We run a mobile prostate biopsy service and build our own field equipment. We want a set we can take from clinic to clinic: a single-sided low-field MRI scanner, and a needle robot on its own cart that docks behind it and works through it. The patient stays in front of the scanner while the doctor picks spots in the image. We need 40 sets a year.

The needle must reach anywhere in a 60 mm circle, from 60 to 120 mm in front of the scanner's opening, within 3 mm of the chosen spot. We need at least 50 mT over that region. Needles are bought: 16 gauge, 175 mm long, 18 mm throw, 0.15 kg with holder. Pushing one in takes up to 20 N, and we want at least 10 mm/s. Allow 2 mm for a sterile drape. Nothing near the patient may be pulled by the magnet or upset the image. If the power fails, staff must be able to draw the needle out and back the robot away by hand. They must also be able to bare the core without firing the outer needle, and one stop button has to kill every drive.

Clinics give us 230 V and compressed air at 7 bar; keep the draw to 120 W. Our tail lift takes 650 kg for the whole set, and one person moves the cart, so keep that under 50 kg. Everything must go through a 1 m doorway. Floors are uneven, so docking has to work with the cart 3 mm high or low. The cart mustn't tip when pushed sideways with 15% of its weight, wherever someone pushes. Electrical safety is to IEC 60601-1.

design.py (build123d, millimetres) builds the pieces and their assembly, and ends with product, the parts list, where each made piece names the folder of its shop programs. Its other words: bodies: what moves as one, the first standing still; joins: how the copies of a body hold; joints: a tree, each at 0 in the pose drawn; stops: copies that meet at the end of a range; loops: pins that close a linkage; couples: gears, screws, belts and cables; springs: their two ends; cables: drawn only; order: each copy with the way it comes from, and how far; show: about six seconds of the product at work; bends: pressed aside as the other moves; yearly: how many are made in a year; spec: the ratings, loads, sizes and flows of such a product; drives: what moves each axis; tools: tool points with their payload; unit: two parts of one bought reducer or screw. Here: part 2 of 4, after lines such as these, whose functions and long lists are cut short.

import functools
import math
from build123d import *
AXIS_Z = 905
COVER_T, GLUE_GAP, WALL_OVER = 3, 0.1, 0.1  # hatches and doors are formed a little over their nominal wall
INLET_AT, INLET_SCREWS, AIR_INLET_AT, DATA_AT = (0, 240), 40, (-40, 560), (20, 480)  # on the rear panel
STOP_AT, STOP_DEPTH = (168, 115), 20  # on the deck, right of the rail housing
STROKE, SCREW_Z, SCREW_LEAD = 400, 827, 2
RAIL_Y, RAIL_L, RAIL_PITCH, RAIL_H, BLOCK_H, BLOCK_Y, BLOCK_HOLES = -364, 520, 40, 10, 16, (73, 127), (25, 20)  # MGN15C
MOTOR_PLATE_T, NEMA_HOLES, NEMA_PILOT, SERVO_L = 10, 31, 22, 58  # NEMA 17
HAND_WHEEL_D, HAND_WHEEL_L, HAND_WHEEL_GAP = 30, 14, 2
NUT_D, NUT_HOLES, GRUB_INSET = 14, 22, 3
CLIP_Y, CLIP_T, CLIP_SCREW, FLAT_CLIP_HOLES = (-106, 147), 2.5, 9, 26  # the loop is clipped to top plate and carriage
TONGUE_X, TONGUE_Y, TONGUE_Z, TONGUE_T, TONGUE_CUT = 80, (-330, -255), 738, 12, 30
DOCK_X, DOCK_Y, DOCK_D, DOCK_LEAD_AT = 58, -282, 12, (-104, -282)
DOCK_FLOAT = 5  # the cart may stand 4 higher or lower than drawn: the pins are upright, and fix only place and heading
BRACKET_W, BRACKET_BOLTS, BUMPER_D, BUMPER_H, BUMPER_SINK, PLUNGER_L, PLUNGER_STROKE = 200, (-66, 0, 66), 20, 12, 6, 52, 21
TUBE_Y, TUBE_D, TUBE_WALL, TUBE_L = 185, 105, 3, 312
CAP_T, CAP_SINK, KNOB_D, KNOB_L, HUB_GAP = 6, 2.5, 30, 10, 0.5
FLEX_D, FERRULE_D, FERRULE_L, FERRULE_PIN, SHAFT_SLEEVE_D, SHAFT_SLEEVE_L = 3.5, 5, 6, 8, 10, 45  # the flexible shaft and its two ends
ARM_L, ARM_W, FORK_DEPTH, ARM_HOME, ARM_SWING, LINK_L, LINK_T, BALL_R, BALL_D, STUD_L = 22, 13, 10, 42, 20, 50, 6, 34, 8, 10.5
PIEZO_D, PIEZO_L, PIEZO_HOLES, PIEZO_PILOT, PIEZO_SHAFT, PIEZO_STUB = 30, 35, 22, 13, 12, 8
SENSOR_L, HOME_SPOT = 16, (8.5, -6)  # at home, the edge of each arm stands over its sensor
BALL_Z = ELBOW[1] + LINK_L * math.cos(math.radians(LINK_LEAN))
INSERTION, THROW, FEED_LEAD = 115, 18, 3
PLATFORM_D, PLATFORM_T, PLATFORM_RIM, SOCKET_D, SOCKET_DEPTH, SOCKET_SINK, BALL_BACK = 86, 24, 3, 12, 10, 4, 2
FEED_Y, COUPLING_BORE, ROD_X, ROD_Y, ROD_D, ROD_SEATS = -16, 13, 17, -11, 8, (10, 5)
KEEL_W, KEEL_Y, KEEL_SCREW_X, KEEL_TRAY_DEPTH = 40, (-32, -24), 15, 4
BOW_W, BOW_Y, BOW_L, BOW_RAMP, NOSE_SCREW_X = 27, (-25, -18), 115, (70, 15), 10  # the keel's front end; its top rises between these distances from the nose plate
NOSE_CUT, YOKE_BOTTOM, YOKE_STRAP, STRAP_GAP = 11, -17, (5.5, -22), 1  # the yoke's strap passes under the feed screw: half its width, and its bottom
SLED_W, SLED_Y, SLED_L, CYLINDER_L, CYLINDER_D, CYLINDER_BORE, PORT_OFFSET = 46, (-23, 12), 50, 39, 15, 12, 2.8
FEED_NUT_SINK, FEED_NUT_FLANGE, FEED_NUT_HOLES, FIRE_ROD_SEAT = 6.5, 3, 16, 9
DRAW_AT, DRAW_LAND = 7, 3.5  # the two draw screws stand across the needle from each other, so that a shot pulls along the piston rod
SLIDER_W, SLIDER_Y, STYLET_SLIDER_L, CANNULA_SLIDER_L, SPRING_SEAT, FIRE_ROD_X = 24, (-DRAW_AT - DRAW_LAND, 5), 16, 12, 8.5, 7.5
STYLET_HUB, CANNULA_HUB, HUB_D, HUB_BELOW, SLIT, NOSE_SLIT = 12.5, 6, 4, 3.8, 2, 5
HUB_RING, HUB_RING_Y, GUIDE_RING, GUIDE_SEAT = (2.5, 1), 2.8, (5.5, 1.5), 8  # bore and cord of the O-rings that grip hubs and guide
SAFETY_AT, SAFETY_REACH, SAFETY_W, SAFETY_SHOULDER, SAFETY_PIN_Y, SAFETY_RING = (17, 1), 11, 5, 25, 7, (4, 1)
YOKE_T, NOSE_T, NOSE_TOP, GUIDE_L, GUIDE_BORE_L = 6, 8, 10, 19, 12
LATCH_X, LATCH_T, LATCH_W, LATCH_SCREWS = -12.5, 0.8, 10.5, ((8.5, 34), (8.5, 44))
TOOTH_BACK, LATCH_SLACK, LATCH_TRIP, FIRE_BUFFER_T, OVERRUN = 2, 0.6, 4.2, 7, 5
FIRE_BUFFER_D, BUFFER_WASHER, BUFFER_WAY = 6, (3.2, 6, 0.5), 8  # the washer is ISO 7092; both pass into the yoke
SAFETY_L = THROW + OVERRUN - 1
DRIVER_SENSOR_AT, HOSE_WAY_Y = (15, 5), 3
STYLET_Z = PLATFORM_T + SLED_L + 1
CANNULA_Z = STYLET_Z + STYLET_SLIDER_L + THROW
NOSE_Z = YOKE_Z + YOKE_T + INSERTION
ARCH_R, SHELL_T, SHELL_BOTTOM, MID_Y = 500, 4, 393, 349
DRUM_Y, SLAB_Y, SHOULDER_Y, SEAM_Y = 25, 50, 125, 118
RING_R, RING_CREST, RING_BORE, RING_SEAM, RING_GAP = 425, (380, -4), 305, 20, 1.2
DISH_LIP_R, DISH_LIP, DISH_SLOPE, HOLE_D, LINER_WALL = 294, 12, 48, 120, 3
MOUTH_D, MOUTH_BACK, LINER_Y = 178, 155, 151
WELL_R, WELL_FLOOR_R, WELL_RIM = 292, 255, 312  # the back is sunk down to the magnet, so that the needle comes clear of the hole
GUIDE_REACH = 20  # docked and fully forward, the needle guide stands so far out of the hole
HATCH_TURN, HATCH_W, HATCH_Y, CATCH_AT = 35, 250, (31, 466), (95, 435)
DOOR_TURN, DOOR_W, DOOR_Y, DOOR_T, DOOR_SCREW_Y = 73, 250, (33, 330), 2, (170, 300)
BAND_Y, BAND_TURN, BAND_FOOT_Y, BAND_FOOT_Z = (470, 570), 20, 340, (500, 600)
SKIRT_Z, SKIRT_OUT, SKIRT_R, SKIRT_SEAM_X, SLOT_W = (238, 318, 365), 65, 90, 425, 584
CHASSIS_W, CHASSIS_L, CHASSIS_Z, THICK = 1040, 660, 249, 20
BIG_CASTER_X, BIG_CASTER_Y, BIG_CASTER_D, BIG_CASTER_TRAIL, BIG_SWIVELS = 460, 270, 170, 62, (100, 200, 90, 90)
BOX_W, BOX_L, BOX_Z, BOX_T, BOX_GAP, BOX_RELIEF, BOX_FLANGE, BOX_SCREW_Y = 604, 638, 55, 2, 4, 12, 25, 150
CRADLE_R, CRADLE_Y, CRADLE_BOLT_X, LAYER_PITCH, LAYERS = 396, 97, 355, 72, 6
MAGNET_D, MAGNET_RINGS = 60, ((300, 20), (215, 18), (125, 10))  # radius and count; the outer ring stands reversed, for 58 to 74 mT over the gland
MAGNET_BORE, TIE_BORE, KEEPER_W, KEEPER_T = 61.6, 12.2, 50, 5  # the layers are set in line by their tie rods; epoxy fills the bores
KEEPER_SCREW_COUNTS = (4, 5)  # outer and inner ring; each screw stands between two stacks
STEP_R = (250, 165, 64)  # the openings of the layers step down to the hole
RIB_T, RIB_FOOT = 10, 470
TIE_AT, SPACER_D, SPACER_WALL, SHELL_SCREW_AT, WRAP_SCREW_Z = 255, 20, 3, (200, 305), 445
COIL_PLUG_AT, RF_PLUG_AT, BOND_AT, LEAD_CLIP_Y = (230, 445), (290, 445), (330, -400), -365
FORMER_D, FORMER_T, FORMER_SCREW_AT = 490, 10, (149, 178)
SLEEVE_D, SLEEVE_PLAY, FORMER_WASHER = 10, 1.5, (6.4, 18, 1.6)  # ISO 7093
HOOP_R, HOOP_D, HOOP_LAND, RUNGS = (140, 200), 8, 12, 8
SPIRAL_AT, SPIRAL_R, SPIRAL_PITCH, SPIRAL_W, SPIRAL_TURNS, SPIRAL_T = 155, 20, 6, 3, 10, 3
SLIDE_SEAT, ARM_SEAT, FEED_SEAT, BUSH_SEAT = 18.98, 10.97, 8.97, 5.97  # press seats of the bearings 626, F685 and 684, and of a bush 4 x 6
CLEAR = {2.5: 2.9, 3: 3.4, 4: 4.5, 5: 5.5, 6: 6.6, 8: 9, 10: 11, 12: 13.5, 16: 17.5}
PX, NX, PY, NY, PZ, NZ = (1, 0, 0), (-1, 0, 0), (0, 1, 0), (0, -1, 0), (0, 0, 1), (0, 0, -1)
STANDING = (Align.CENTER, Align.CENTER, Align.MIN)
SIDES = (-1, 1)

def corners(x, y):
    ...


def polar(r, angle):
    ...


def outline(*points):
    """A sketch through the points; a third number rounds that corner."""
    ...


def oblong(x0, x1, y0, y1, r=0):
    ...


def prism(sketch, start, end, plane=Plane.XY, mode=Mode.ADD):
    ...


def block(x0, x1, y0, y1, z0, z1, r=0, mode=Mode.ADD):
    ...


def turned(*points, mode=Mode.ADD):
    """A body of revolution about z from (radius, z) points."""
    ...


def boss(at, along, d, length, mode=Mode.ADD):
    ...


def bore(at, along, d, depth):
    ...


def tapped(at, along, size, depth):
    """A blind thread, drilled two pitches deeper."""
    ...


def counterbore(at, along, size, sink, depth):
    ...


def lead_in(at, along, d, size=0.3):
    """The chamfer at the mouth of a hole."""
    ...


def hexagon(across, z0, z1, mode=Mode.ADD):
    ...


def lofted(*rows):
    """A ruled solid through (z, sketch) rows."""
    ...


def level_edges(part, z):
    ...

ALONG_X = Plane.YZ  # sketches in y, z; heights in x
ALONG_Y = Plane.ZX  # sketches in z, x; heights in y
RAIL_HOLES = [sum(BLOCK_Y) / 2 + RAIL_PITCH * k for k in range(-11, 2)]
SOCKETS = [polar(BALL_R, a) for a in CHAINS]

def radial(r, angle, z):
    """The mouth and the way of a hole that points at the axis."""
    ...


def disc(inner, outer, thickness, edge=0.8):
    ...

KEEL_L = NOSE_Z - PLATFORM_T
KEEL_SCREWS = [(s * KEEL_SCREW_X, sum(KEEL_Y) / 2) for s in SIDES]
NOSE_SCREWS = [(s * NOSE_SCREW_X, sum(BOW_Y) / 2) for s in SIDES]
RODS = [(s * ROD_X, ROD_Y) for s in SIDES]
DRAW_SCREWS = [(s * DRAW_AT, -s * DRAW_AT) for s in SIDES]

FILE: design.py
def make_platform():
    r, top = PLATFORM_D / 2, PLATFORM_T + PLATFORM_RIM
    with BuildPart() as part:
        turned((0, 0), (r - 1, 0), (r, 1), (r, top, 3), (r - 4.5, top), (r - 4.5, PLATFORM_T), (0, PLATFORM_T))
        for x, y in SOCKETS:
            bore((x, y, 0), PZ, SOCKET_D, SOCKET_DEPTH)
            lead_in((x, y, 0), PZ, SOCKET_D)
            counterbore((x, y, PLATFORM_T), NZ, 3, SOCKET_SINK, PLATFORM_T)
        for x, y in RODS:
            bore((x, y, PLATFORM_T), NZ, ROD_D - 0.03, ROD_SEATS[0])
            lead_in((x, y, PLATFORM_T), NZ, ROD_D - 0.03)
        for x, y in KEEL_SCREWS:
            bore((x, y, 0), PZ, CLEAR[3], PLATFORM_T)
        bore((0, FEED_Y, 0), PZ, COUPLING_BORE, PLATFORM_T - 5.5)
        bore((0, FEED_Y, 0), PZ, 7, PLATFORM_T)
        bore((0, FEED_Y, PLATFORM_T), NZ, FEED_SEAT, 4)  # bearing 684
        lead_in((0, FEED_Y, PLATFORM_T), NZ, FEED_SEAT)
        bore((0, -r, 15), PY, 4, r + FEED_Y)  # a key reaches the coupling here
        bore((0, HOSE_WAY_Y, 0), PZ, 12, PLATFORM_T)
        bore((*DRIVER_SENSOR_AT, 0), PZ, 4, PLATFORM_T)
        bore((*DRIVER_SENSOR_AT, 0), PZ, 12, PLATFORM_T / 2)  # room for the sensor's nut and a socket wrench
    return part.part


def make_driver_keel():
    """Ties the nose plate to the platform, and catches drips. Its bow narrows and rises, so that the tilted driver clears the scanner's hole."""
    (y0, y1), (low, high), bow, groove = KEEL_Y, BOW_Y, KEEL_L - BOW_L, YOKE_STRAP[0] + STRAP_GAP
    foot, crest = (KEEL_L - back for back in BOW_RAMP)
    half = [(0, KEEL_W / 2), (bow, KEEL_W / 2), (KEEL_L, BOW_W / 2)]
    with BuildPart() as part:
        prism(outline(*half, *[(z, -x) for z, x in reversed(half)]), y0, high, ALONG_Y)
        prism(outline((y0, 0), (y0, bow), (low, KEEL_L), (high, KEEL_L), (high, crest), (y1, foot), (y1, 0)), -KEEL_W, KEEL_W, ALONG_X, Mode.INTERSECT)
        block(-groove, groove, YOKE_STRAP[1] - STRAP_GAP, 0, foot, KEEL_L, mode=Mode.SUBTRACT)  # the yoke's strap runs in it
        prism(oblong(16, bow, -14, 14, 6), y1 - KEEL_TRAY_DEPTH, y1, ALONG_Y, Mode.SUBTRACT)
        for x, y in KEEL_SCREWS:
            tapped((x, y, 0), PZ, 3, 8)
        for x, y in NOSE_SCREWS:
            tapped((x, y, KEEL_L), NZ, 3, 8)
    return part.part


def needle_slit(top, z0, z1):
    block(-SLIT / 2, SLIT / 2, -1.2, top, z0, z1, mode=Mode.SUBTRACT)


def make_nose_plate():
    """The needle goes in through the wide slit without touching. Feed screw and rods float endwise in it, as the keel grows with heat.
    Its lower corners are cut back to clear the scanner's hole."""
    half = [(SLED_W / 2 - NOSE_CUT, BOW_Y[0], 5), (SLED_W / 2, BOW_Y[0] + NOSE_CUT, 5), (SLED_W / 2, NOSE_TOP, 5)]
    with BuildPart() as part:
        prism(outline(*half, *[(-x, y, r) for x, y, r in reversed(half)]), 0, NOSE_T)
        bore((0, 0, 0), PZ, GUIDE_SEAT, NOSE_T)
        lead_in((0, 0, NOSE_T), NZ, GUIDE_SEAT, 0.5)
        block(-NOSE_SLIT / 2, NOSE_SLIT / 2, 0, NOSE_TOP, 0, NOSE_T, mode=Mode.SUBTRACT)
        bore((0, FEED_Y, 0), PZ, BUSH_SEAT, NOSE_T)
        lead_in((0, FEED_Y, 0), PZ, BUSH_SEAT)
        for x, y in RODS:
            bore((x, y, 0), PZ, ROD_D + 0.03, ROD_SEATS[1])
            lead_in((x, y, 0), PZ, ROD_D + 0.03)
        for x, y in NOSE_SCREWS:
            bore((x, y, 0), PZ, CLEAR[3], NOSE_T)
    return part.part


GUIDE_GROOVE = (NOSE_T / 2 - 1, NOSE_T / 2 + 1)


def make_needle_guide():
    """Sterile. It comes on the needle as the guard of its point, is laid in with it, and is slid back into the nose plate, where an O-ring grips."""
    end, funnel, spigot, (near, far) = NOSE_T + GUIDE_L, NOSE_T + GUIDE_L - GUIDE_BORE_L, GUIDE_SEAT / 2 - 0.03, GUIDE_GROOVE
    with BuildPart() as part:
        turned((1.5, 0), (3.5, 0), (spigot, 0.5), (spigot, near), (GUIDE_RING[0] / 2, near), (GUIDE_RING[0] / 2, far), (spigot, far), (spigot, NOSE_T),
               (7, NOSE_T), (7, NOSE_T + 3), (2.5, end), (0.85, end), (0.85, funnel + 0.4), (1.5, funnel))
    return part.part


def make_driver_sled():
    """The tan block: it rides on both rods, and holds the feed nut, the air cylinder and the firing rods."""
    with BuildPart() as part:
        block(-SLED_W / 2, SLED_W / 2, *SLED_Y, 0, SLED_L, 4)
        prism(oblong(-LATCH_W / 2 - 0.25, 30, SLED_L - 22, SLED_L + 10, 0), -SLED_W, LATCH_X, ALONG_X, Mode.SUBTRACT)
        fillet(part.edges().filter_by(Axis.X).sort_by_distance((LATCH_X - 5, -LATCH_W / 2, SLED_L - 22))[0], 3)
        for x, y in RODS:
            bore((x, y, 0), PZ, ROD_D + 0.03, SLED_L)
            lead_in((x, y, SLED_L), NZ, ROD_D + 0.03)
        bore((0, FEED_Y, 0), PZ, 7, SLED_L)
        block(-11.5, 11.5, 2 * SLED_Y[0], FEED_Y + 6, 0, FEED_NUT_SINK, 3, Mode.SUBTRACT)  # the feed nut's flange and screws lie below the face
        bore((0, FEED_Y, 0), PZ, 10, FEED_NUT_SINK + 12)
        bore((0, 0, 0), PZ, 8, SLED_L)
        bore((0, 0, 0), PZ, CYLINDER_D + 0.5, CYLINDER_L)
        for s in SIDES:
            bore((s * FIRE_ROD_X, 0, SLED_L), NZ, 3.03, FIRE_ROD_SEAT + 0.5)
            lead_in((s * FIRE_ROD_X, 0, SLED_L), NZ, 3.03)
            tapped((s * FEED_NUT_HOLES / 2, FEED_Y, FEED_NUT_SINK), PZ, 2.5, 6)
        for y, z in LATCH_SCREWS:
            tapped((LATCH_X, y, z), PX, 2.5, 6)
    return part.part


def slider(length, hub, seat_z, seat_way):
    """What the two needle sliders share: an ear for the upper draw screw, rod bores with spring seats, and a socket for a hub."""
    block(-SLIDER_W / 2, SLIDER_W / 2, *SLIDER_Y, 0, length)
    block(-SLIDER_W / 2, DRAW_LAND - DRAW_AT, SLIDER_Y[1], DRAW_AT + DRAW_LAND, 0, length)
    for s in SIDES:
        bore((s * FIRE_ROD_X, 0, 0), PZ, 3.1, length)
        bore((s * FIRE_ROD_X, 0, seat_z), seat_way, SPRING_D + 0.4, SPRING_SEAT)
    bore((0, SLIDER_Y[1], hub), NY, HUB_D + 0.03, SLIDER_Y[1] + HUB_BELOW)
    lead_in((0, SLIDER_Y[1], hub), NY, HUB_D + 0.03, 0.4)


def make_stylet_slider():
    side, length = -SLIDER_W / 2, STYLET_SLIDER_L
    with BuildPart() as part:
        slider(length, STYLET_HUB, length, NZ)
        prism(outline((length - 8, side), (length - 8, side - 2.6), (length - 4.7, side - 2.6), (length, side)), -2.5, 2.5, ALONG_Y)  # the ramp that trips the latch
        needle_slit(SLIDER_Y[1], STYLET_HUB, length)
        tapped((0, 0, 0), PZ, 3, 7)
        for x, y in DRAW_SCREWS:
            tapped((x, y, length), NZ, 3, 8.5)
    return part.part


def make_cannula_slider():
    side, length = -SLIDER_W / 2, CANNULA_SLIDER_L
    with BuildPart() as part:
        slider(length, CANNULA_HUB, 0, PZ)
        prism(outline((length - 9, side), (length - 4.5, side - 1.8), (length - TOOTH_BACK, side - 1.8), (length - TOOTH_BACK, side)), -1.2, 1.2, ALONG_Y)  # the latch's tooth, square to its root
        needle_slit(SLIDER_Y[1], 0, length)
        for x, y in DRAW_SCREWS:
            bore((x, y, 0), PZ, CLEAR[3], length)
    return part.part


SAFETY_PIN_AT = (SAFETY_AT[0] + SAFETY_W / 2 + 1, SAFETY_PIN_Y)


def make_firing_yoke():
    """It rides on the slide rods, and so carries the far ends of the firing rods. Fully forward, it stands over the keel's bow."""
    half = [(*YOKE_STRAP, 2.5), (YOKE_STRAP[0], YOKE_BOTTOM, 2), (SLED_W / 2, YOKE_BOTTOM, 6), (SLED_W / 2, NOSE_TOP, 2)]
    side, floor = -DRAW_AT - BUFFER_WAY / 2, DRAW_AT - BUFFER_WAY / 2
    with BuildPart() as part:
        prism(outline(*half, *[(-x, y, r) for x, y, r in reversed(half)]), 0, YOKE_T)
        block(-SLIT / 2, SLIT / 2, -SLIT / 2, NOSE_TOP, 0, YOKE_T, mode=Mode.SUBTRACT)
        prism(outline((0, floor), (0, NOSE_TOP), (side, NOSE_TOP), (side, floor, BUFFER_WAY / 2)), 0, YOKE_T, mode=Mode.SUBTRACT)  # the upper buffer's way
        for (x, y), d in (((0, -SLIT / 2), SLIT), (DRAW_SCREWS[1], BUFFER_WAY), ((0, FEED_Y), 7), (SAFETY_AT, 3), (SAFETY_PIN_AT, 2.05), *((rod, ROD_D + 0.1) for rod in RODS)):
            bore((x, y, 0), PZ, d, YOKE_T)
        for s in SIDES:
            bore((s * FIRE_ROD_X, 0, 0), PZ, 3.03, YOKE_T)
            lead_in((s * FIRE_ROD_X, 0, 0), PZ, 3.03)
    return part.part


SAFETY_ROD = (FIRE_ROD_X - SAFETY_AT[0], -SAFETY_AT[1])  # the firing rod on which the catch comes to rest, from its pivot
SAFETY_SWING = math.degrees(math.atan2(-SAFETY_ROD[0], SAFETY_ROD[1]) - math.asin((SAFETY_W + 3) / 2 / math.hypot(*SAFETY_ROD)))


def make_safety_catch():
    """Thumbed down, it stands as a strut between the cocked cannula slider and the yoke: the stylet then bares its notch, and the cannula cannot fire"""
    hub = SAFETY_SHOULDER - 0.8 * SAFETY_RING[1]  # an O-ring, squeezed by a fifth, takes the rest and gives the friction
    with BuildPart() as part:
        with BuildSketch():
            Circle(3.5)
            with Locations((0, SAFETY_REACH / 2)):
                SlotCenterToCenter(SAFETY_REACH, SAFETY_W, rotation=90)
            fillet(vertices().filter_by_position(Axis.Y, 1, 4), 4)
        extrude(amount=SAFETY_L)
        boss((0, 0, 0), PZ, 7, hub)
        bore((0, 0, 0), PZ, 4.1, hub)
    return part.part


def make_latch():
    """A leaf, drawn in y and z of the sled. The wide part of its slot passes the stylet's ramp; the end of the narrow part holds the cannula's tooth.
    Cocking draws the tooth 0.6 past it. In the stylet's last millimetres the ramp lifts the catch by 2.2, of which 1.3 free the tooth."""
    half, root = LATCH_W / 2, SLED_L - 19
    trip, catch = STYLET_Z + STYLET_SLIDER_L + THROW - LATCH_TRIP - PLATFORM_T, CANNULA_Z + CANNULA_SLIDER_L - TOOTH_BACK + LATCH_SLACK - PLATFORM_T
    with BuildPart() as part:
        extrude(outline((-half, root, 2), (SLED_Y[1], root, 2), (SLED_Y[1], SLED_L, 2), (half, SLED_L, 2), (half, catch + 4, 2), (-half, catch + 4, 2)), LATCH_T, dir=PZ)
        block(-2.8, 2.8, SLED_L + 5, trip, 0, LATCH_T, mode=Mode.SUBTRACT)
        block(-1.5, 1.5, trip, catch, 0, LATCH_T, mode=Mode.SUBTRACT)
        for y, z in LATCH_SCREWS:
            bore((y, z, 0), PZ, CLEAR[2.5], LATCH_T)
    return part.part


SPRING_D, SPRING_WIRE, SPRING_COILS, SPRING_FREE, SPRING_L = 6.6, 0.6, 22, 53, THROW + 2 * SPRING_SEAT  # the pair gives 9 N cocked and 19 N when it fires


def make_firing_spring():
    with BuildPart() as part:
        Cylinder(SPRING_D / 2, SPRING_L, align=STANDING)
        Cylinder(SPRING_D / 2 - SPRING_WIRE, SPRING_L, align=STANDING, mode=Mode.SUBTRACT)
    return part.part


# ---------------------------------------------------------------- scanner
# Round and flat pieces are drawn as seen from the front, about the hole's axis: x across, y up, z toward the patient (z = -y of the scanner).
FLOOR = SHELL_BOTTOM - AXIS_Z
CHASSIS_TOP = CHASSIS_Z + THICK
LAYERS_Y = [CRADLE_Y + LAYER_PITCH * k for k in range(LAYERS)]
TIES, SHELL_SCREWS = corners(TIE_AT, TIE_AT), corners(*SHELL_SCREW_AT)
MAGNETS = [[polar(r, 360 * (k + 0.5) / n - 90) for k in range(n)] for r, n in MAGNET_RINGS]
BIG_CASTERS = [(x, MID_Y + y) for x, y in corners(BIG_CASTER_X, BIG_CASTER_Y)]
CRADLE_BOLTS = [(s * CRADLE_BOLT_X, y + THICK / 2) for y in (LAYERS_Y[0], LAYERS_Y[-1]) for s in SIDES]
SKIRT_END_SCREW, SKIRT_SIDE_SCREW = (360, MID_Y - SLAB_Y - 20), (462, 130)
SKIRT_SCREWS = [(x, MID_Y + y) for at in (SKIRT_END_SCREW, SKIRT_SIDE_SCREW) for x, y in corners(*at)]
BOX_SCREWS = [(x, MID_Y + y) for x, y in corners(BOX_W / 2 + BOX_FLANGE - 10, BOX_SCREW_Y)]
LINER_D = HOLE_D + 2 * LINER_WALL
MAGNET_BACK = LAYERS_Y[-1] + THICK
WELL_Y = MAGNET_BACK + 1 + SHELL_T
RIBS_Y = [y + (THICK - RIB_T) / 2 for y in LAYERS_Y[1::2]] + [2 * MID_Y - SEAM_Y - RIB_T - 2]
KEEPER_SCREWS = [[polar(r, 90 + 360 * k / count) for k in range(count)] for (r, _), count in zip(MAGNET_RINGS[::2], KEEPER_SCREW_COUNTS)]
FORMER_SCREWS = corners(*FORMER_SCREW_AT)
SPIRAL_ENDS = (SPIRAL_R - SPIRAL_PITCH / 4, SPIRAL_R - SPIRAL_PITCH / 4 + SPIRAL_TURNS * SPIRAL_PITCH)
BRACKET_Z = TONGUE_Z - DOCK_FLOAT - THICK


@functools.cache
def drum(wall, back=SHOULDER_Y + 10):
    """The round upper body with its large edge radius, less a wall."""
    with BuildPart() as part:
        turned((0, -DRUM_Y - wall), (ARCH_R - wall, -DRUM_Y - wall, SHOULDER_Y - DRUM_Y - wall), (ARCH_R - wall, -back), (0, -back))
    return part.part


@functools.cache
def shell_body(wall):
    """The drum stands out of a slab that runs down to the plinth."""
    x, front, back = ARCH_R - wall, -SLAB_Y - wall, -SEAM_Y - 6
    slab = outline((-SHOULDER_Y - 10, -x), (front, -x, SHOULDER_Y - SLAB_Y - wall), (front, x, SHOULDER_Y - SLAB_Y - wall), (-SHOULDER_Y - 10, x))
    with BuildPart() as lower:
        prism(slab, FLOOR - 30, 0, ALONG_Y)
        split(bisect_by=Plane.XY.offset(back))
    with BuildPart() as part:
        add(drum(wall))
        split(bisect_by=Plane.XY.offset(back))
        add(lower.part)
    return part.part


def shell(opening):
    add(shell_body(0))
    add(shell_body(SHELL_T), mode=Mode.SUBTRACT)
    block(-2 * ARCH_R, 2 * ARCH_R, FLOOR + GLUE_GAP, 2 * ARCH_R, GLUE_GAP - SEAM_Y, 0, mode=Mode.INTERSECT)
    bore((0, 0, 0), NZ, opening, SLAB_Y)
    for x, y in SHELL_SCREWS:
        bore((x, y, 0), NZ, 8, SLAB_Y)


def make_front_shell():
    with BuildPart() as part:
        shell(2 * DISH_LIP_R - 4)
    return part.part


def make_rear_shell():
    with BuildPart() as part:
        shell(2 * WELL_R)
        for (x, z), d in ((COIL_PLUG_AT, 22.5), (RF_PLUG_AT, 16.5)):
            bore((-x, z - AXIS_Z, 0), NZ, d, SHOULDER_Y)
    return part.part


def well_body(wall, rim):
    """The room behind the hole, grown by its wall."""
    floor, top, out = WELL_Y - 2 * MID_Y - wall, -DRUM_Y - SHELL_T - GLUE_GAP - wall, 0.82 * wall
    with BuildPart() as part:
        turned((0, floor), (WELL_FLOOR_R + out, floor, 20 + wall), (WELL_R - 6 + out, top, 7 - wall), (rim, top), (rim, 0), (0, 0))
    return part.part


def make_rear_well():
    """Hands reach the needle in it while the cart stays docked"""
    with BuildPart() as part:
        add(well_body(SHELL_T, WELL_RIM))
        add(well_body(0, WELL_RIM + 3), mode=Mode.SUBTRACT)
        bore((0, 0, 0), NZ, LINER_D + 1, MID_Y)
        block(-BRACKET_W / 2 - 5, BRACKET_W / 2 + 5, BRACKET_Z - AXIS_Z - 2, BRACKET_Z - AXIS_Z + THICK + 2, -MID_Y, 0, 6, Mode.SUBTRACT)
    return part.part


def arch(r, bottom):
    with BuildSketch(mode=Mode.PRIVATE) as sketch:
        with BuildLine():
            Polyline((-r, 0), (-r, bottom), (r, bottom), (r, 0))
            ThreePointArc((r, 0), (0, r), (-r, 0))
        make_face()
    return sketch.sketch


CATCH_TURN = math.degrees(math.asin(CATCH_AT[0] / ARCH_R))
CATCHES = [(90 - s * HATCH_TURN + e * CATCH_TURN, CATCH_AT[1]) for s in SIDES for e in SIDES]
DOOR_SCREWS = [(90 - s * DOOR_TURN, y) for s in SIDES for y in DOOR_SCREW_Y]


def make_wrap():
    """The arched sheet between the two shells, with an opening under each hatch and door."""
    z0, z1 = SEAM_Y - 2 * MID_Y, -SEAM_Y
    with BuildPart() as part:
        prism(arch(ARCH_R, FLOOR), z0, z1)
        prism(arch(ARCH_R - SHELL_T, FLOOR), z0, z1, mode=Mode.SUBTRACT)
        for s in SIDES:
            for angle, (y0, y1) in ((HATCH_TURN, (190, 405)), (DOOR_TURN, (190, 280))):
                prism(Rot(0, 0, 90 - s * angle) * outline((0, 0), polar(2 * ARCH_R, -10), polar(2 * ARCH_R, 10)), -y1, -y0, mode=Mode.SUBTRACT)
            bore((s * ARCH_R, WRAP_SCREW_Z - AXIS_Z, -LAYERS_Y[-1] - THICK / 2), (-s, 0, 0), 8, SHELL_T)
        for angle, y in CATCHES + DOOR_SCREWS:
            bore(*radial(ARCH_R, angle, -y), 5, 2 * SHELL_T)
    return part.part


def make_wrap_rib():
    """Bonded into the wrap, it stands astride a layer of the magnet and takes a push on the skin"""
    with BuildPart() as part:
        prism(arch(ARCH_R - SHELL_T - GLUE_GAP, RIB_FOOT - AXIS_Z), 0, RIB_T)
        prism(arch(CRADLE_R + 0.6, RIB_FOOT - AXIS_Z), 0, RIB_T, mode=Mode.SUBTRACT)
    return part.part


def side_band(side):
    """The blue band that runs from the shoulder down one side, and ends in a foot that points forward."""
    (y0, y1), (low, high) = BAND_Y, (z - AXIS_Z for z in BAND_FOOT_Z)
    with BuildPart() as part:
        prism(arch(ARCH_R + COVER_T, low), -y1, -BAND_FOOT_Y)
        prism(arch(ARCH_R, low), -y1, -BAND_FOOT_Y, mode=Mode.SUBTRACT)
        prism(outline((low, -y1, 45), (2 * ARCH_R, -y1), (2 * ARCH_R, -y0), (high, -y0, 20), (high, -BAND_FOOT_Y, 20), (low, -BAND_FOOT_Y, 20)),
              -2 * ARCH_R, 2 * ARCH_R, ALONG_X, Mode.INTERSECT)
        prism(outline((0, 0), polar(4 * ARCH_R, 90 - side * BAND_TURN), (side * 4 * ARCH_R, 2 * low), (0, 2 * low)), -y1, 0, mode=Mode.INTERSECT)
    return part.part


def make_left_band():
    return side_band(-1)


def make_right_band():
    return side_band(1)


def shoulder_skin(thickness, back):
    """A sheet that lies on the drum's top, along y."""
    add(drum(-thickness, back))
    add(drum(0, back), mode=Mode.SUBTRACT)


def make_hatch():
    half, (front, back) = HATCH_W / 2, HATCH_Y
    with BuildPart() as part:
        shoulder_skin(COVER_T, back + 10)
        prism(outline((-back, -half, 10), (-front, -half, half - 10), (-front, half, half - 10), (-back, half, 10)), 0, 2 * ARCH_R, ALONG_Y, Mode.INTERSECT)
        for e in SIDES:
            bore(*radial(ARCH_R + 2 * COVER_T, 90 + e * CATCH_TURN, -CATCH_AT[1]), 5, 4 * COVER_T)
    return part.part


def make_side_door():
    front, back = DOOR_Y
    with BuildPart() as part:
        shoulder_skin(DOOR_T, back + 10)
        block(-DOOR_W / 2, DOOR_W / 2, 0, 2 * ARCH_R, -back, -front, mode=Mode.INTERSECT)
        prism(oblong(-front - 24, -front - 10, -58, 58, 5), 0, 2 * ARCH_R, ALONG_Y, Mode.SUBTRACT)  # finger slot
        for y in DOOR_SCREW_Y:
            bore((0, ARCH_R + 2 * DOOR_T, -y), NY, 5, 4 * DOOR_T)
    return part.part


def ring_section(wall):
    """Two facets between an outer and an inner lip."""
    (crest, high), back = RING_CREST, -DRUM_Y - 8
    return (outline((RING_BORE - 3, back), (RING_BORE, -7, 4), (crest, -high, 12), (RING_R - 1, -DRUM_Y + 7, 6), (RING_R + 1, back)) if not wall else
            offset(ring_section(0), -wall, kind=Kind.INTERSECTION, mode=Mode.PRIVATE))


def ring_body(wall):
    with BuildPart() as part:
        revolve(Plane.XZ * ring_section(wall), Axis.Z)
    return part.part


def ring_arc(mode, seam):
    """The ring is parted on both sides, a little above its middle."""
    add(ring_body(0))
    add(ring_body(COVER_T), mode=Mode.SUBTRACT)
    split(bisect_by=Plane.XY.offset(-DRUM_Y))
    prism(Pos(0, seam) * outline((0, 0), polar(4 * RING_R, RING_SEAM), polar(4 * RING_R, 180 - RING_SEAM)), -SLAB_Y, DRUM_Y, mode=mode)


def make_blue_ring():
    with BuildPart() as part:
        ring_arc(Mode.SUBTRACT, -RING_GAP / 2)
    return part.part


def make_blue_arch():
    with BuildPart() as part:
        ring_arc(Mode.INTERSECT, RING_GAP / 2)
    return part.part


DISH_R = DISH_LIP_R / math.sin(math.radians(DISH_SLOPE)) - DISH_LIP
DISH_CENTRE = -(DRUM_Y - SHELL_T + DISH_LIP) + (DISH_R + DISH_LIP) * math.cos(math.radians(DISH_SLOPE))
MOUTH_Y = [math.sqrt(DISH_R ** 2 - d ** 2 / 4) - DISH_CENTRE for d in (MOUTH_D, HOLE_D)]
DOCKED_Y = round(MOUTH_Y[1] - GUIDE_REACH + STROKE + NOSE_Z + NOSE_T + GUIDE_L + BALL_Z + BALL_BACK - TUBE_Y)  # where the docked cart's middle stands

def dish_body(wall, rim):
    """The room in front of the dish, grown by its wall."""
    lip_z = -(DRUM_Y - SHELL_T + DISH_LIP)
    join = polar(DISH_R + wall, DISH_SLOPE - 90)
    with BuildPart() as part:
        with BuildSketch(Plane.XZ):
            with BuildLine():
                RadiusArc((0, DISH_CENTRE - DISH_R - wall), (join[0], DISH_CENTRE + join[1]), -DISH_R - wall)
                RadiusArc((join[0], DISH_CENTRE + join[1]), (DISH_LIP_R, lip_z + DISH_LIP - wall), DISH_LIP - wall)
                Polyline((DISH_LIP_R, lip_z + DISH_LIP - wall), (rim, lip_z + DISH_LIP - wall), (rim, 0), (0, 0), (0, DISH_CENTRE - DISH_R - wall))
            make_face()
        revolve(axis=Axis.Z)
    return part.part


def make_dish():
    with BuildPart() as part:
        add(dish_body(SHELL_T, RING_BORE - 3))
        add(dish_body(0, RING_BORE), mode=Mode.SUBTRACT)
        bore((0, 0, 0), NZ, MOUTH_D + 0.4, MID_Y)
    return part.part


def make_dish_centre():
    """The middle of the dish, inside its round seam: it has the hole's rounded mouth, and takes the liner's end."""
    r, hole, socket = MOUTH_D / 2, HOLE_D / 2, LINER_D / 2 + 0.2
    with BuildPart() as part:
        turned((r, -MOUTH_Y[0]), (hole, -MOUTH_Y[1], 4), (hole, -LINER_Y), (socket, -LINER_Y), (socket, -MOUTH_BACK), (r - 1, -MOUTH_BACK), (r, 1 - MOUTH_BACK))
    return part.part


def make_hole_liner():
    with BuildPart() as part:
        Cylinder(LINER_D / 2, WELL_Y - LINER_Y, align=STANDING)
        Cylinder(HOLE_D / 2, 2 * MID_Y, align=STANDING, mode=Mode.SUBTRACT)
    return part.part


def skirt_loft(wall):
    """The whole plinth about its middle: a skirt, a slope, a short upright and a ledge for the shells."""
    def ring(out, r):
        x, y = ARCH_R + out, MID_Y - SLAB_Y + out
        return oblong(-x, x, -y, y, r)
    (low, knee, neck), r = SKIRT_Z, SHOULDER_Y - SLAB_Y
    return lofted((low - 28, ring(SKIRT_OUT + 6 - wall, SKIRT_R + 6 - wall)), (knee - 0.52 * wall, ring(SKIRT_OUT - 0.97 * wall, SKIRT_R - 0.97 * wall)),
                  (neck - 0.52 * wall, ring(1.5 - 0.97 * wall, r + 1.5 - 0.97 * wall)), (SHELL_BOTTOM - wall, ring(-0.95 * wall, r - 0.95 * wall)))


@functools.cache
def skirt_body(wall):
    with BuildPart() as part:
        add(skirt_loft(wall))
        fillet(level_edges(part, SKIRT_Z[1] - 0.52 * wall), 14 - wall)
        fillet(level_edges(part, SHELL_BOTTOM - wall), 6 - wall)
    return part.part


@functools.cache
def skirt_end_body(wall):
    """The plinth with the slot in its front, where the slope runs on under the shell."""
    (_, knee, neck), y, half = SKIRT_Z, SLAB_Y - MID_Y - 1.5, SLOT_W / 2 + wall
    rise = (neck - knee) / (SKIRT_OUT - 1.5)
    drop = wall * math.hypot(1, rise)
    with BuildPart() as part:
        add(skirt_loft(wall))
        prism(outline((y - 10, neck - 10 * rise - drop + 0.05), (y + 60, neck + 60 * rise - drop + 0.05), (y - 10, neck + 60 * rise)), -half, half, ALONG_X, Mode.SUBTRACT)
        fillet(level_edges(part, knee - 0.52 * wall), 14 - wall)
        uprights = [e for e in part.edges() if abs(abs(e.center().X) - half) < 0.01 and abs((e % 0.5).Z) > 0.9]
        fillet(level_edges(part, SHELL_BOTTOM - wall) + uprights, 6 - wall)
    return part.part


def make_plinth_end():
    with BuildPart() as part:
        add(skirt_end_body(0))
        add(skirt_end_body(SHELL_T), mode=Mode.SUBTRACT)
        block(0.5 - SKIRT_SEAM_X, SKIRT_SEAM_X - 0.5, -2 * MID_Y, CRADLE_Y - 3 - MID_Y, SKIRT_Z[0], SHELL_BOTTOM, mode=Mode.INTERSECT)
        for s in SIDES:
            bore((s * SKIRT_END_SCREW[0], -SKIRT_END_SCREW[1], SHELL_BOTTOM), NZ, 8, SHELL_T)
    return part.part


def make_plinth_side():
    with BuildPart() as part:
        add(skirt_body(0))
        add(skirt_body(SHELL_T), mode=Mode.SUBTRACT)
        block(SKIRT_SEAM_X + 0.5, 2 * ARCH_R, -2 * MID_Y, 2 * MID_Y, SKIRT_Z[0], SHELL_BOTTOM, mode=Mode.INTERSECT)
        for s in SIDES:
            bore((SKIRT_SIDE_SCREW[0], s * SKIRT_SIDE_SCREW[1], SHELL_BOTTOM), NZ, 8, SHELL_T)
    return part.part


def make_chassis():
    with BuildPart() as part:
        block(-CHASSIS_W / 2, CHASSIS_W / 2, MID_Y - CHASSIS_L / 2, MID_Y + CHASSIS_L / 2, 0, THICK, 60)
        block(-260, 260, 170, 430, 0, THICK, 40, Mode.SUBTRACT)
        for places, d in ((BIG_CASTERS, 16), (CRADLE_BOLTS, CLEAR[10]), (SKIRT_SCREWS + BOX_SCREWS, 6)):
            for x, y in places:
                bore((x, y, 0), PZ, d, THICK)
    return part.part


def make_under_box():
    """Bottom, two sides with flanges, and two ends that have the sides between them."""
    t, r, x, y, top = BOX_T, BOX_T, BOX_W / 2, BOX_L / 2, CHASSIS_Z - BOX_Z
    half = [(0, x, r + t), (top - t, x, r), (top - t, x + BOX_FLANGE), (top, x + BOX_FLANGE), (top, x - t, r + t), (t, x - t, r)]
    with BuildPart() as part:
        prism(outline(*half, *[(p[0], -p[1], *p[2:]) for p in reversed(half)]), t + BOX_GAP - y, y - t - BOX_GAP, ALONG_Y)
        prism(outline((-y, top - 1), (-y, 0, r + t), (y, 0, r + t), (y, top - 1), (y - t, top - 1), (y - t, t, r), (t - y, t, r), (t - y, top - 1)),
              t + BOX_GAP - x, x - t - BOX_GAP, ALONG_X)
        for s in SIDES:  # the ends widen above the bends, to cover the corners
            block(-x, x, *sorted((s * y, s * (y - t))), BOX_RELIEF, top - 1)
        for px, py in BOX_SCREWS:
            bore((px, py - MID_Y, top), NZ, 8, t)
    return part.part


def layer_holes(step, rings):
    """The opening, the bores of the magnets that reach this layer, and those of the tie rods."""
    with BuildSketch(mode=Mode.PRIVATE) as sketch:
        Circle(step)
        with Locations(*TIES):
            Circle(TIE_BORE / 2)
        for ring in MAGNETS[:rings]:
            with Locations(*ring):
                Circle(MAGNET_BORE / 2)
    prism(sketch.sketch, 0, THICK, mode=Mode.SUBTRACT)


def cradle(step, rings):
    foot = CHASSIS_TOP - AXIS_Z
    prism(arch(CRADLE_R, foot), 0, THICK)
    block(-280, 280, foot + 50, -CRADLE_R - 20, 0, THICK, 40, Mode.SUBTRACT)
    layer_holes(step, rings)
    for x, y in SHELL_SCREWS:
        bore((x, y, 0), PZ, 6, THICK)
    for s in SIDES:
        tapped((s * CRADLE_BOLT_X, foot, THICK / 2), PY, 10, 24)


def make_front_cradle():
    with BuildPart() as part:
        cradle(STEP_R[0], 1)
        for x, y in KEEPER_SCREWS[0]:
            bore((x, y, 0), PZ, 6, THICK)
    return part.part


def make_rear_cradle():
    with BuildPart() as part:
        cradle(STEP_R[2], 0)
        for x in BRACKET_BOLTS:
            bore((x, BRACKET_Z + THICK / 2 - AXIS_Z, 0), PZ, CLEAR[10], THICK)
        tapped((*BOND_AT, THICK), NZ, 4, 8)
        for s in SIDES:
            tapped((s * CRADLE_R, WRAP_SCREW_Z - AXIS_Z, THICK / 2), (-s, 0, 0), 6, 13)
    return part.part


def make_step_carrier():
    with BuildPart() as part:
        Cylinder(CRADLE_R, THICK, align=STANDING)
        layer_holes(STEP_R[1], 2)
        for x, y in FORMER_SCREWS:
            bore((x, y, 0), PZ, 6, THICK)
    return part.part


def make_magnet_carrier():
    with BuildPart() as part:
        Cylinder(CRADLE_R, THICK, align=STANDING)
        layer_holes(STEP_R[2], 3)
        for x, y in KEEPER_SCREWS[1]:
            bore((x, y, 0), PZ, 6, THICK)
        tapped((-CLIP_SCREW, LEAD_CLIP_Y, THICK), NZ, 3, 7)
    return part.part


def keeper(r, screws):
    """A ring over the front ends of a circle of magnets; the coil former does the same for the middle circle."""
    with BuildPart() as part:
        Cylinder(r + KEEPER_W / 2, KEEPER_T, align=STANDING)
        bore((0, 0, 0), PZ, 2 * r - KEEPER_W, KEEPER_T)
        for x, y in screws:
            bore((x, y, 0), PZ, 7, KEEPER_T)
    return part.part


def make_outer_keeper():
    return keeper(MAGNET_RINGS[0][0], KEEPER_SCREWS[0])


def make_inner_keeper():
    return keeper(MAGNET_RINGS[2][0], KEEPER_SCREWS[1])


def make_layer_spacer():
    with BuildPart() as part:
        Cylinder(SPACER_D / 2, LAYER_PITCH - THICK, align=STANDING)
        Cylinder(SPACER_D / 2 - SPACER_WALL, LAYER_PITCH - THICK, align=STANDING, mode=Mode.SUBTRACT)
    return part.part


def make_coil_former():
    """Its screws are drawn tight on sleeves, so that the plastic bears no preload and can grow under their washers."""
    with BuildPart() as part:
        Cylinder(FORMER_D / 2, FORMER_T, align=STANDING)
        bore((0, 0, 0), PZ, 2 * STEP_R[2], FORMER_T)
        for x, y in FORMER_SCREWS:
            bore((x, y, 0), PZ, SLEEVE_D + SLEEVE_PLAY, FORMER_T)
        for end in SPIRAL_ENDS:  # ways for the gradient coils' leads
            for k in range(4):
                bore((*polar(SPIRAL_AT - end, 90 * k), 0), PZ, 8, FORMER_T)
    return part.part


def make_ring_former():
    """Lies on the gradient coils, and carries the transmit coil."""
    with BuildPart() as part:
        Cylinder(HOOP_R[1] + HOOP_LAND, FORMER_T, align=STANDING)
        bore((0, 0, 0), PZ, 2 * (HOOP_R[0] - HOOP_LAND), FORMER_T)
    return part.part


def make_gradient_coil():
    """A flat copper spiral of half circles about two centres. Four lie round the hole; opposite ones carry the current in opposite senses,
    so that one pair grades the field across, and the other up and down, by 0.03 mT/m an ampere at the gland. Depth is graded by the magnet itself."""
    with BuildPart() as part:
        for k in range(2 * SPIRAL_TURNS):
            r, centre = SPIRAL_R + k * SPIRAL_PITCH / 2, k % 2 * -SPIRAL_PITCH / 2 + SPIRAL_PITCH / 4
            with BuildSketch(mode=Mode.PRIVATE) as half:
                Circle(r + SPIRAL_W / 2)
                Circle(r - SPIRAL_W / 2, mode=Mode.SUBTRACT)
                split(bisect_by=Plane.XZ, keep=Keep.TOP if k % 2 else Keep.BOTTOM)
            prism(Pos(-centre, 0) * half.sketch, 0, SPIRAL_T)
    return part.part


def hoop(r):
    """An end ring of the transmit coil, a flat birdcage: the currents in its rungs give a field across the axis."""
    with BuildPart() as part:
        with BuildSketch(Plane.XZ):
            with Locations((r, 0)):
                Circle(HOOP_D / 2)
                Circle(HOOP_D / 2 - 1, mode=Mode.SUBTRACT)
        revolve(axis=Axis.Z)
    return part.part


def make_inner_transmit_ring():
    return hoop(HOOP_R[0])


def make_outer_transmit_ring():
    return hoop(HOOP_R[1])


BUMPER_OFF = polar(BUMPER_D / 2 + 0.3, -45)  # each stands just clear of a cut corner of the locked tongue
BUMPERS = [(s * (TONGUE_X - TONGUE_CUT / 2 + BUMPER_OFF[0]), DOCKED_Y + TONGUE_Y[0] + TONGUE_CUT / 2 + BUMPER_OFF[1]) for s in SIDES]


def make_dock_bracket():
    """Bolted to the rear cradle, it stands out through the well"""
    half, end = BRACKET_W / 2, DOCKED_Y + TONGUE_Y[1]
    with BuildPart() as part:
        prism(outline((-half, MAGNET_BACK), (half, MAGNET_BACK), (half, end, 25), (-half, end, 25)), 0, THICK)
        for x in BRACKET_BOLTS:
            tapped((x, MAGNET_BACK, THICK / 2), PY, 10, 24)
        for s, (x, y) in zip(SIDES, BUMPERS):
            bore((s * DOCK_X, DOCKED_Y + DOCK_Y, 0), PZ, 20, THICK)
            bore((x, y, 0), PZ, 6, THICK)
    return part.part


def make_dock_bumper():
    r = BUMPER_D / 2
    with BuildPart() as part:
        turned((0, 0), (r, 0), (r, BUMPER_H - 1), (r - 1, BUMPER_H), (0, BUMPER_H))
        counterbore((0, 0, BUMPER_H), NZ, 6, BUMPER_SINK, BUMPER_H)
    return part.part


# ---------------------------------------------------------------- bought parts
def shank(size, length):
    turned((0, -length), (0.38 * size, -length), (size / 2, 0.12 * size - length), (size / 2, 0), (0, 0))


def make_cap_screw(size, length):
    """ISO 4762."""
    head, key = {2.5: (4.5, 2), 3: (5.5, 2.5), 4: (7, 3), 5: (8.5, 4), 6: (10, 5), 8: (13, 6), 10: (16, 8)}[size]
    with BuildPart() as part:
        turned((0, 0), (head / 2, 0), (head / 2, 0.9 * size), (0.45 * head, size), (0, size))
        shank(size, length)
        hexagon(key, 0.45 * size, size, Mode.SUBTRACT)
    return part.part


def make_button_screw(size, length):
    """ISO 7380."""
    head, high, key = {2.5: (4.7, 1.4, 1.5), 3: (5.7, 1.65, 2), 4: (7.6, 2.2, 2.5), 6: (10.5, 3.3, 4)}[size]
    with BuildPart() as part:
        turned((0, 0), (head / 2, 0), (head / 2, 0.15 * high), (0.42 * head, 0.6 * high), (0.25 * head, high), (0, high))
        shank(size, length)
        hexagon(key, 0.4 * high, high, Mode.SUBTRACT)
    return part.part


def make_sunk_screw(length):
    """ISO 10642 M4."""
    with BuildPart() as part:
        turned((0, 0), (4.48, 0), (2, -2.48), (0, -2.48))
        shank(4, length)
        hexagon(2.5, -1.8, 0, Mode.SUBTRACT)
    return part.part


def make_ring(inner, outer, length):
    with BuildPart() as part:
        Cylinder(outer / 2, length, align=STANDING)
        bore((0, 0, 0), PZ, inner, length)
    return part.part


def make_pin(d, length):
    with BuildPart() as part:
        disc(0, d / 2, length, min(d / 10, 1))
    return part.part


def make_nut(size, across, high):
    with BuildPart() as part:
        hexagon(across, 0, high)
        bore((0, 0, 0), PZ, size, high)
    return part.part


def make_tie_rod(length):
    with BuildPart() as part:
        shank(12, length)
    return part.part


def make_insert():
    with BuildPart() as part:
        boss((0, 0, 0), NZ, 5, SHELL_T)
        bore((0, 0, 0), NZ, 4, SHELL_T)
    return part.part


def make_standoff(size, length):
    """Male below z = 0, female on top."""
    with BuildPart() as part:
        hexagon({3: 5.5, 4: 7, 6: 10}[size], 0, length)
        shank(size, 2 * size)
        bore((0, 0, length), NZ, size, 2.5 * size)
    return part.part


def make_flanged_outer():
    """Outer ring of a flanged 685: the flange lies from z = 0 to 1, the rest below."""
    with BuildPart() as part:
        turned((3.5, -4), (5.2, -4), (5.5, -3.7), (5.5, 0), (6.25, 0), (6.25, 1), (3.5, 1))
    return part.part


def make_outer_ring(inner, outer, width):
    with BuildPart() as part:
        disc(inner / 2, outer / 2, width, 0.3)
    return part.part


def make_set_screw():
    """ISO 4026 M3 x 3."""
    with BuildPart() as part:
        shank(3, 3)
        hexagon(1.5, -1.2, 0, Mode.SUBTRACT)
    return part.part


def make_grommet(hole, sheet):
    r, barb = hole / 2 - 0.03, -sheet - 0.25
    with BuildPart() as part:
        turned((r - 1.2, barb - 1.5), (r - 0.3, barb - 1.5), (r + 0.4, barb), (r, barb), (r, 0), (r + 2, 0), (r + 1.5, 1.5), (r - 0.7, 1.5), (r - 1.2, 1))
    return part.part


def make_cable_clip():
    """A loop round the harness and both hoses; its leg lies on x = 0."""
    with BuildPart() as part:
        prism(oblong(-4.7, 4.7, 1.5, 17.5, 4.6), -4, 4, ALONG_Y)
        block(0, CLIP_T, -4, 4, -1, CLIP_SCREW + 4)
        prism(oblong(-3.7, 3.7, 2.7, 16.5, 3.6), -4, 4, ALONG_Y, Mode.SUBTRACT)
        bore((0, 0, CLIP_SCREW), PX, CLEAR[3], CLIP_T)
    return part.part


def make_flat_clip():
    """A strap over the harness and both hoses; its two feet stand on z = 0."""
    foot = FLAT_CLIP_HOLES / 2 + 4
    with BuildPart() as part:
        prism(outline((0, -8.4), (9.2, -8.4, 5), (9.2, 8.4, 5), (0, 8.4)), -4, 4, ALONG_Y)
        block(-foot, foot, -4, 4, 0, CLIP_T, 2)
        prism(outline((0, -6.9), (7.7, -6.9, 3.5), (7.7, 6.9, 3.5), (0, 6.9)), -4, 4, ALONG_Y, Mode.SUBTRACT)
        for s in SIDES:
            bore((s * FLAT_CLIP_HOLES / 2, 0, 0), PZ, CLEAR[3], CLIP_T)
    return part.part


def make_plunger_body():
    """Its thread ends at z = 0; the spring inside is not drawn."""
    with BuildPart() as part:
        turned((0, -PLUNGER_L), (10, -PLUNGER_L), (10, -1), (9, 0), (0, 0))
        hexagon(22, -PLUNGER_L, 10 - PLUNGER_L)
        bore((0, 0, 0), NZ, DOCK_D, PLUNGER_STROKE + 10)
        bore((0, 0, 0), NZ, 8.06, PLUNGER_L)
    return part.part


def make_plunger_pin():
    """Drawn out, with its knob against the body; the tapered point draws the cart into place."""
    r, knob = DOCK_D / 2 - 0.025, -PLUNGER_L
    with BuildPart() as part:
        turned((0, knob - 24), (17, knob - 24, 4), (17, knob - 14, 2), (9, knob - 10), (9, knob), (4, knob), (4, -10), (r, -10), (r, PLUNGER_STROKE - 4), (3.5, PLUNGER_STROKE), (0, PLUNGER_STROKE))
    return part.part


def make_o_ring(inner, cord):
    with BuildPart() as part:
        Torus((inner + cord) / 2, cord / 2)
    return part.part


def make_shoulder_screw():
    """The head bears on z = 0."""
    with BuildPart() as part:
        turned((0, 3), (3.7, 3), (4, 2.7), (4, 0), (2, 0), (2, -SAFETY_SHOULDER), (0, -SAFETY_SHOULDER))
        shank(3, SAFETY_SHOULDER + 5.5)
        hexagon(2.5, 1, 3, Mode.SUBTRACT)
    return part.part


def make_rung():
    """A capacitor between two ribbon leads that lie on z = 0."""
    with BuildPart() as part:
        block(HOOP_R[0] - HOOP_D / 2, HOOP_R[1] + HOOP_D / 2, -5, 5, 0, 0.5)
        block(sum(HOOP_R) / 2 - 12, sum(HOOP_R) / 2 + 12, -9, 9, -6, 0.5, 2)
    return part.part


def make_hand_wheel():
    with BuildPart() as part:
        disc(2.5, HAND_WHEEL_D / 2, HAND_WHEEL_L, 1.5)
        bore((0, 0, HAND_WHEEL_L / 2), PX, 3, HAND_WHEEL_D)
    return part.part


def make_feed_knob():
    with BuildPart() as part:
        turned((0, 0), (KNOB_D / 2, 0, 1), (KNOB_D / 2, KNOB_L, 2), (0, KNOB_L))
        bore((0, 0, 0), PZ, 4, KNOB_L - 2)
        bore((0, 0, GRUB_INSET), PX, 3, KNOB_D)
    return part.part


def make_shaft_sleeve():
    """The squared end of the flexible shaft stands 25 deep in it, and slides 7 each way as the platform moves; the square bore is not drawn"""
    with BuildPart() as part:
        disc(0, SHAFT_SLEEVE_D / 2, SHAFT_SLEEVE_L, 0.5)
        bore((0, 0, 0), PZ, 4, PIEZO_STUB)
        bore((0, 0, GRUB_INSET), PX, 3, SHAFT_SLEEVE_D)
    return part.part


def make_shaft_ferrule():
    """The front end of the flexible shaft; its pin stands on z = 0."""
    with BuildPart() as part:
        turned((0, -FERRULE_L), (FERRULE_D / 2, -FERRULE_L), (FERRULE_D / 2, 0), (2, 0), (2, FERRULE_PIN - 0.3), (1.7, FERRULE_PIN), (0, FERRULE_PIN))
    return part.part


def make_lock_nut():
    """ISO 10511 M3."""
    with BuildPart() as part:
        hexagon(5.5, 0, 2.4)
        turned((0, 2.4), (2.6, 2.4), (2.2, 4), (0, 4))
        bore((0, 0, 0), PZ, 3, 4)
    return part.part


def make_knurled_pin(d, length):
    """The end that goes in last is knurled; the knurl is drawn as a plain band"""
    with BuildPart() as part:
        disc(0, d / 2, length, d / 10)
        boss((0, 0, length - 3.4), PZ, d + 0.06, 3)
    return part.part


def make_buffer():
    with BuildPart() as part:
        turned((0, 0), (5, 0), (4.2, -3), (0, -3))
    return part.part


def make_caster_fork(height, wheel, trail, width, stem, stem_l, pedal=False):
    """Swivel head, stem and fork; the wheel trails toward +x."""
    head, leg, axle = 0.24 * wheel + 4, 0.03 * wheel + 1, wheel / 2
    with BuildPart() as part:
        turned((0, wheel + 5), (head, wheel + 5), (head, height, 4), (0, height))
        for s in SIDES:
            side = outline((wheel + 9, -0.62 * head), (axle - 0.2 * wheel, trail - 0.1 * wheel, 0.06 * wheel), (axle - 0.04 * wheel, trail + 0.13 * wheel, 0.07 * wheel), (wheel + 9, 0.62 * head))
            prism(side, *sorted((s * (width / 2 + 1), s * (width / 2 + 1 + leg))), ALONG_Y)
        boss((trail, -width / 2 - 3 - leg, axle), PY, wheel / 10, width + 6 + 2 * leg)
        boss((0, 0, height), PZ, stem, stem_l)
        if pedal:
            reach = trail + wheel / 2
            prism(outline((wheel + 6, 0), (wheel + 6, trail + 8), (wheel - 2, reach), (wheel + 2, reach), (wheel + 12, trail + 8), (wheel + 12, 0)), -11, 11, ALONG_Y)
    return part.part


def make_caster_wheel(wheel, width):
    r, half = 0.42 * wheel, width / 2
    with BuildPart() as part:
        side = [(wheel / 20, half), (0.3 * r, half), (0.4 * r, 0.6 * half), (0.75 * r, 0.6 * half), (0.85 * r, half), (r, half)]
        turned(*side, *[(x, -z) for x, z in reversed(side)])
    return part.part


def make_caster_tyre(wheel, width):
    with BuildPart() as part:
        turned((0.42 * wheel, -width / 2), (wheel / 2, -width / 2, wheel / 16), (wheel / 2, width / 2, wheel / 16), (0.42 * wheel, width / 2))
    return part.part


def make_unit(width, height, depth, holes):
    """A boxed unit that stands toward -z on two M4 screws."""
    with BuildPart() as part:
        block(-width / 2, width / 2, -height / 2, height / 2, -depth, 0, 2)
        for x, y in holes:
            bore((x, y, 0), NZ, 4, 7)
    return part.part


def make_mains_inlet():
    with BuildPart() as part:
        block(-25, 25, -29, 29, -4, 0, 8)
        block(-13.9, 13.9, -23.9, 23.9, 0, 40)
        block(-10, 10, -22, -2, -4, 14, 2, Mode.SUBTRACT)
        block(-9, 9, 10, 22, -7, -4, 1)
        for s in SIDES:
            bore((s * INLET_SCREWS / 2, 0, 0), NZ, CLEAR[3], 4)
    return part.part


def make_panel_part(size, head, high, depth):
    """A round fitting whose head bears on z = 0, with its thread toward +z."""
    with BuildPart() as part:
        turned((0, -high), (head / 2, -high, min(high, head) / 4), (head / 2, 0), (size / 2, 0), (size / 2, depth), (0, depth))
    return part.part


def make_stop_button():
    with BuildPart() as part:
        turned((0, -30), (20, -28, 5), (20, -18), (10, -16), (10, -8), (14.5, -8), (14.5, 0), (11, 0), (11, STOP_DEPTH), (0, STOP_DEPTH))
    return part.part


def make_sensor():
    with BuildPart() as part:
        shank(4, SENSOR_L)
    return part.part


def make_rail():
    with BuildPart() as part:
        block(-7.5, 7.5, RAIL_Y, RAIL_Y + RAIL_L, 0, RAIL_H)
        for s in SIDES:
            block(*sorted((s * 6.3, s * 8)), RAIL_Y, RAIL_Y + RAIL_L, 6, 8, mode=Mode.SUBTRACT)
        for y in RAIL_HOLES:
            counterbore((0, y, RAIL_H), NZ, 3, 4.5, RAIL_H)
    return part.part


def make_rail_block():
    with BuildPart() as part:
        block(-16, 16, -21, 21, 4, BLOCK_H)
        block(-7.53, 7.53, -21, 21, 0, RAIL_H + 0.03, mode=Mode.SUBTRACT)
        for s in SIDES:
            block(*sorted((s * 6.33, s * 8)), -21, 21, 6.03, 7.97)
        for x, y in corners(BLOCK_HOLES[0] / 2, BLOCK_HOLES[1] / 2):
            bore((x, y, BLOCK_H), NZ, 3, 4)
    return part.part


def make_lead_screw(d, journal, length, behind, ahead):
    """The thread runs from z = 0 forward, between two journals."""
    with BuildPart() as part:
        turned((0, -behind), (journal / 2 - 0.3, -behind), (journal / 2, 0.3 - behind), (journal / 2, 0), (0.46 * d, 0), (d / 2, 0.5), (d / 2, length - 0.5), (0.46 * d, length),
               (journal / 2, length), (journal / 2, length + ahead - 0.3), (journal / 2 - 0.3, length + ahead), (0, length + ahead))
    return part.part


def make_slide_nut():
    with BuildPart() as part:
        block(-15, 15, -9, 9, 0, 4, 5)
        boss((0, 0, 0), NZ, NUT_D - 0.06, 16)
        bore((0, 0, 4), NZ, 10.1, 20)
        for s in SIDES:
            bore((s * NUT_HOLES / 2, 0, 0), PZ, CLEAR[3], 4)
    return part.part


def make_feed_nut():
    with BuildPart() as part:
        block(-11, 11, -5.5, 5.5, -FEED_NUT_FLANGE, 0, 4)
        boss((0, 0, 0), PZ, 9.94, 11.5)
        bore((0, 0, -FEED_NUT_FLANGE), PZ, 6.1, 20)
        for s in SIDES:
            bore((s * FEED_NUT_HOLES / 2, 0, 0), NZ, CLEAR[2.5], FEED_NUT_FLANGE)
    return part.part


def make_coupling(outer, length, behind, ahead, collar=0):
    with BuildPart() as part:
        disc(0, outer / 2, length, 0.5)
        if collar:
            boss((0, 0, length), PZ, 6.8, collar)
        bore((0, 0, 0), PZ, behind, length)
        bore((0, 0, length + collar), NZ, ahead, 0.58 * length + collar)
        for z in (GRUB_INSET, length - GRUB_INSET):
            bore((0, 0, z), PX, 3, outer)
    return part.part


def make_servo_case():
    with BuildPart() as part:
        block(-21, 21, -21, 21, -SERVO_L, 0, 5)
        boss((0, 0, 0), PZ, NEMA_PILOT - 0.05, 2)
        bore((0, 0, 2), NZ, 5.06, SERVO_L + 2)
        for x, y in corners(NEMA_HOLES / 2, NEMA_HOLES / 2):
            bore((x, y, 0), NZ, 3, 5.5)
    return part.part


def make_motor_shaft(d, inside, outside):
    with BuildPart() as part:
        turned((0, -inside), (d / 2, -inside), (d / 2, outside - 0.3), (d / 2 - 0.3, outside), (0, outside))
    return part.part


def make_piezo_case():
    """Travelling-wave motor with its encoder; the plug goes on toward +x."""
    with BuildPart() as part:
        turned((0, -PIEZO_L), (13, -PIEZO_L, 2), (13, -20), (PIEZO_D / 2, -20), (PIEZO_D / 2, 0), (PIEZO_PILOT / 2 - 0.03, 0), (PIEZO_PILOT / 2 - 0.03, 1), (0, 1))
        block(10, 15, -7, 7, 3 - PIEZO_L, 12 - PIEZO_L)
        bore((0, 0, 1), NZ, 4.06, PIEZO_L + 1)
        for s in SIDES:
            bore((0, s * PIEZO_HOLES / 2, 0), NZ, 2.5, 5)
    return part.part


def make_piezo_plug():
    with BuildPart() as part:
        block(15, 25, -7, 7, 3 - PIEZO_L, 12 - PIEZO_L, 1)
    return part.part


def make_ball_stud():
    """The ball's centre is the origin; the thread points to -z."""
    with BuildPart() as part:
        Sphere(BALL_D / 2)
        boss((0, 0, 0), NZ, 3, STUD_L + 7)
        hexagon(5.5, -STUD_L, 2.5 - STUD_L)
    return part.part


def make_ball_socket():
    top = BALL_BACK + SOCKET_DEPTH
    with BuildPart() as part:
        turned((0, -2.2), (4.5, -2.2), (SOCKET_D / 2 - 0.03, 0), (SOCKET_D / 2 - 0.03, top - 0.5), (SOCKET_D / 2 - 0.5, top), (0, top))
        Sphere(BALL_D / 2 + 0.03, mode=Mode.SUBTRACT)
        bore((0, 0, top), NZ, 3, 6.5)
    return part.part


def make_cylinder_barrel():
    """A socket wrench on its rear hexagon screws it in up to the shoulder at z = 0. Both hose barbs stand on the hexagon."""
    r, back = CYLINDER_D / 2, -12 - THROW
    with BuildPart() as part:
        turned((0, back), (r, back), (r, 0), (4, 0), (4, 9), (2.03, 9), (2.03, -4), (CYLINDER_BORE / 2, -4), (CYLINDER_BORE / 2, -10 - THROW), (0, -10 - THROW))
        hexagon(10, back - 3, back)
        for s in SIDES:
            boss((s * PORT_OFFSET, 0, back - 3), NZ, 2.2, 5)
    return part.part


def make_cylinder_rod():
    """Pulled out, it is held by its flats while the slider is screwed on."""
    end, piston = STYLET_Z - PLATFORM_T - CYLINDER_L, CYLINDER_BORE / 2 - 0.03
    with BuildPart() as part:
        turned((0, -10 - THROW), (piston, -10 - THROW), (piston, -4 - THROW), (2, -4 - THROW), (2, end), (1.5, end), (1.5, end + 6), (0, end + 6))
        for s in SIDES:
            block(*sorted((s * 1.6, s * 2)), -2, 2, end - 2.8, end, mode=Mode.SUBTRACT)
    return part.part
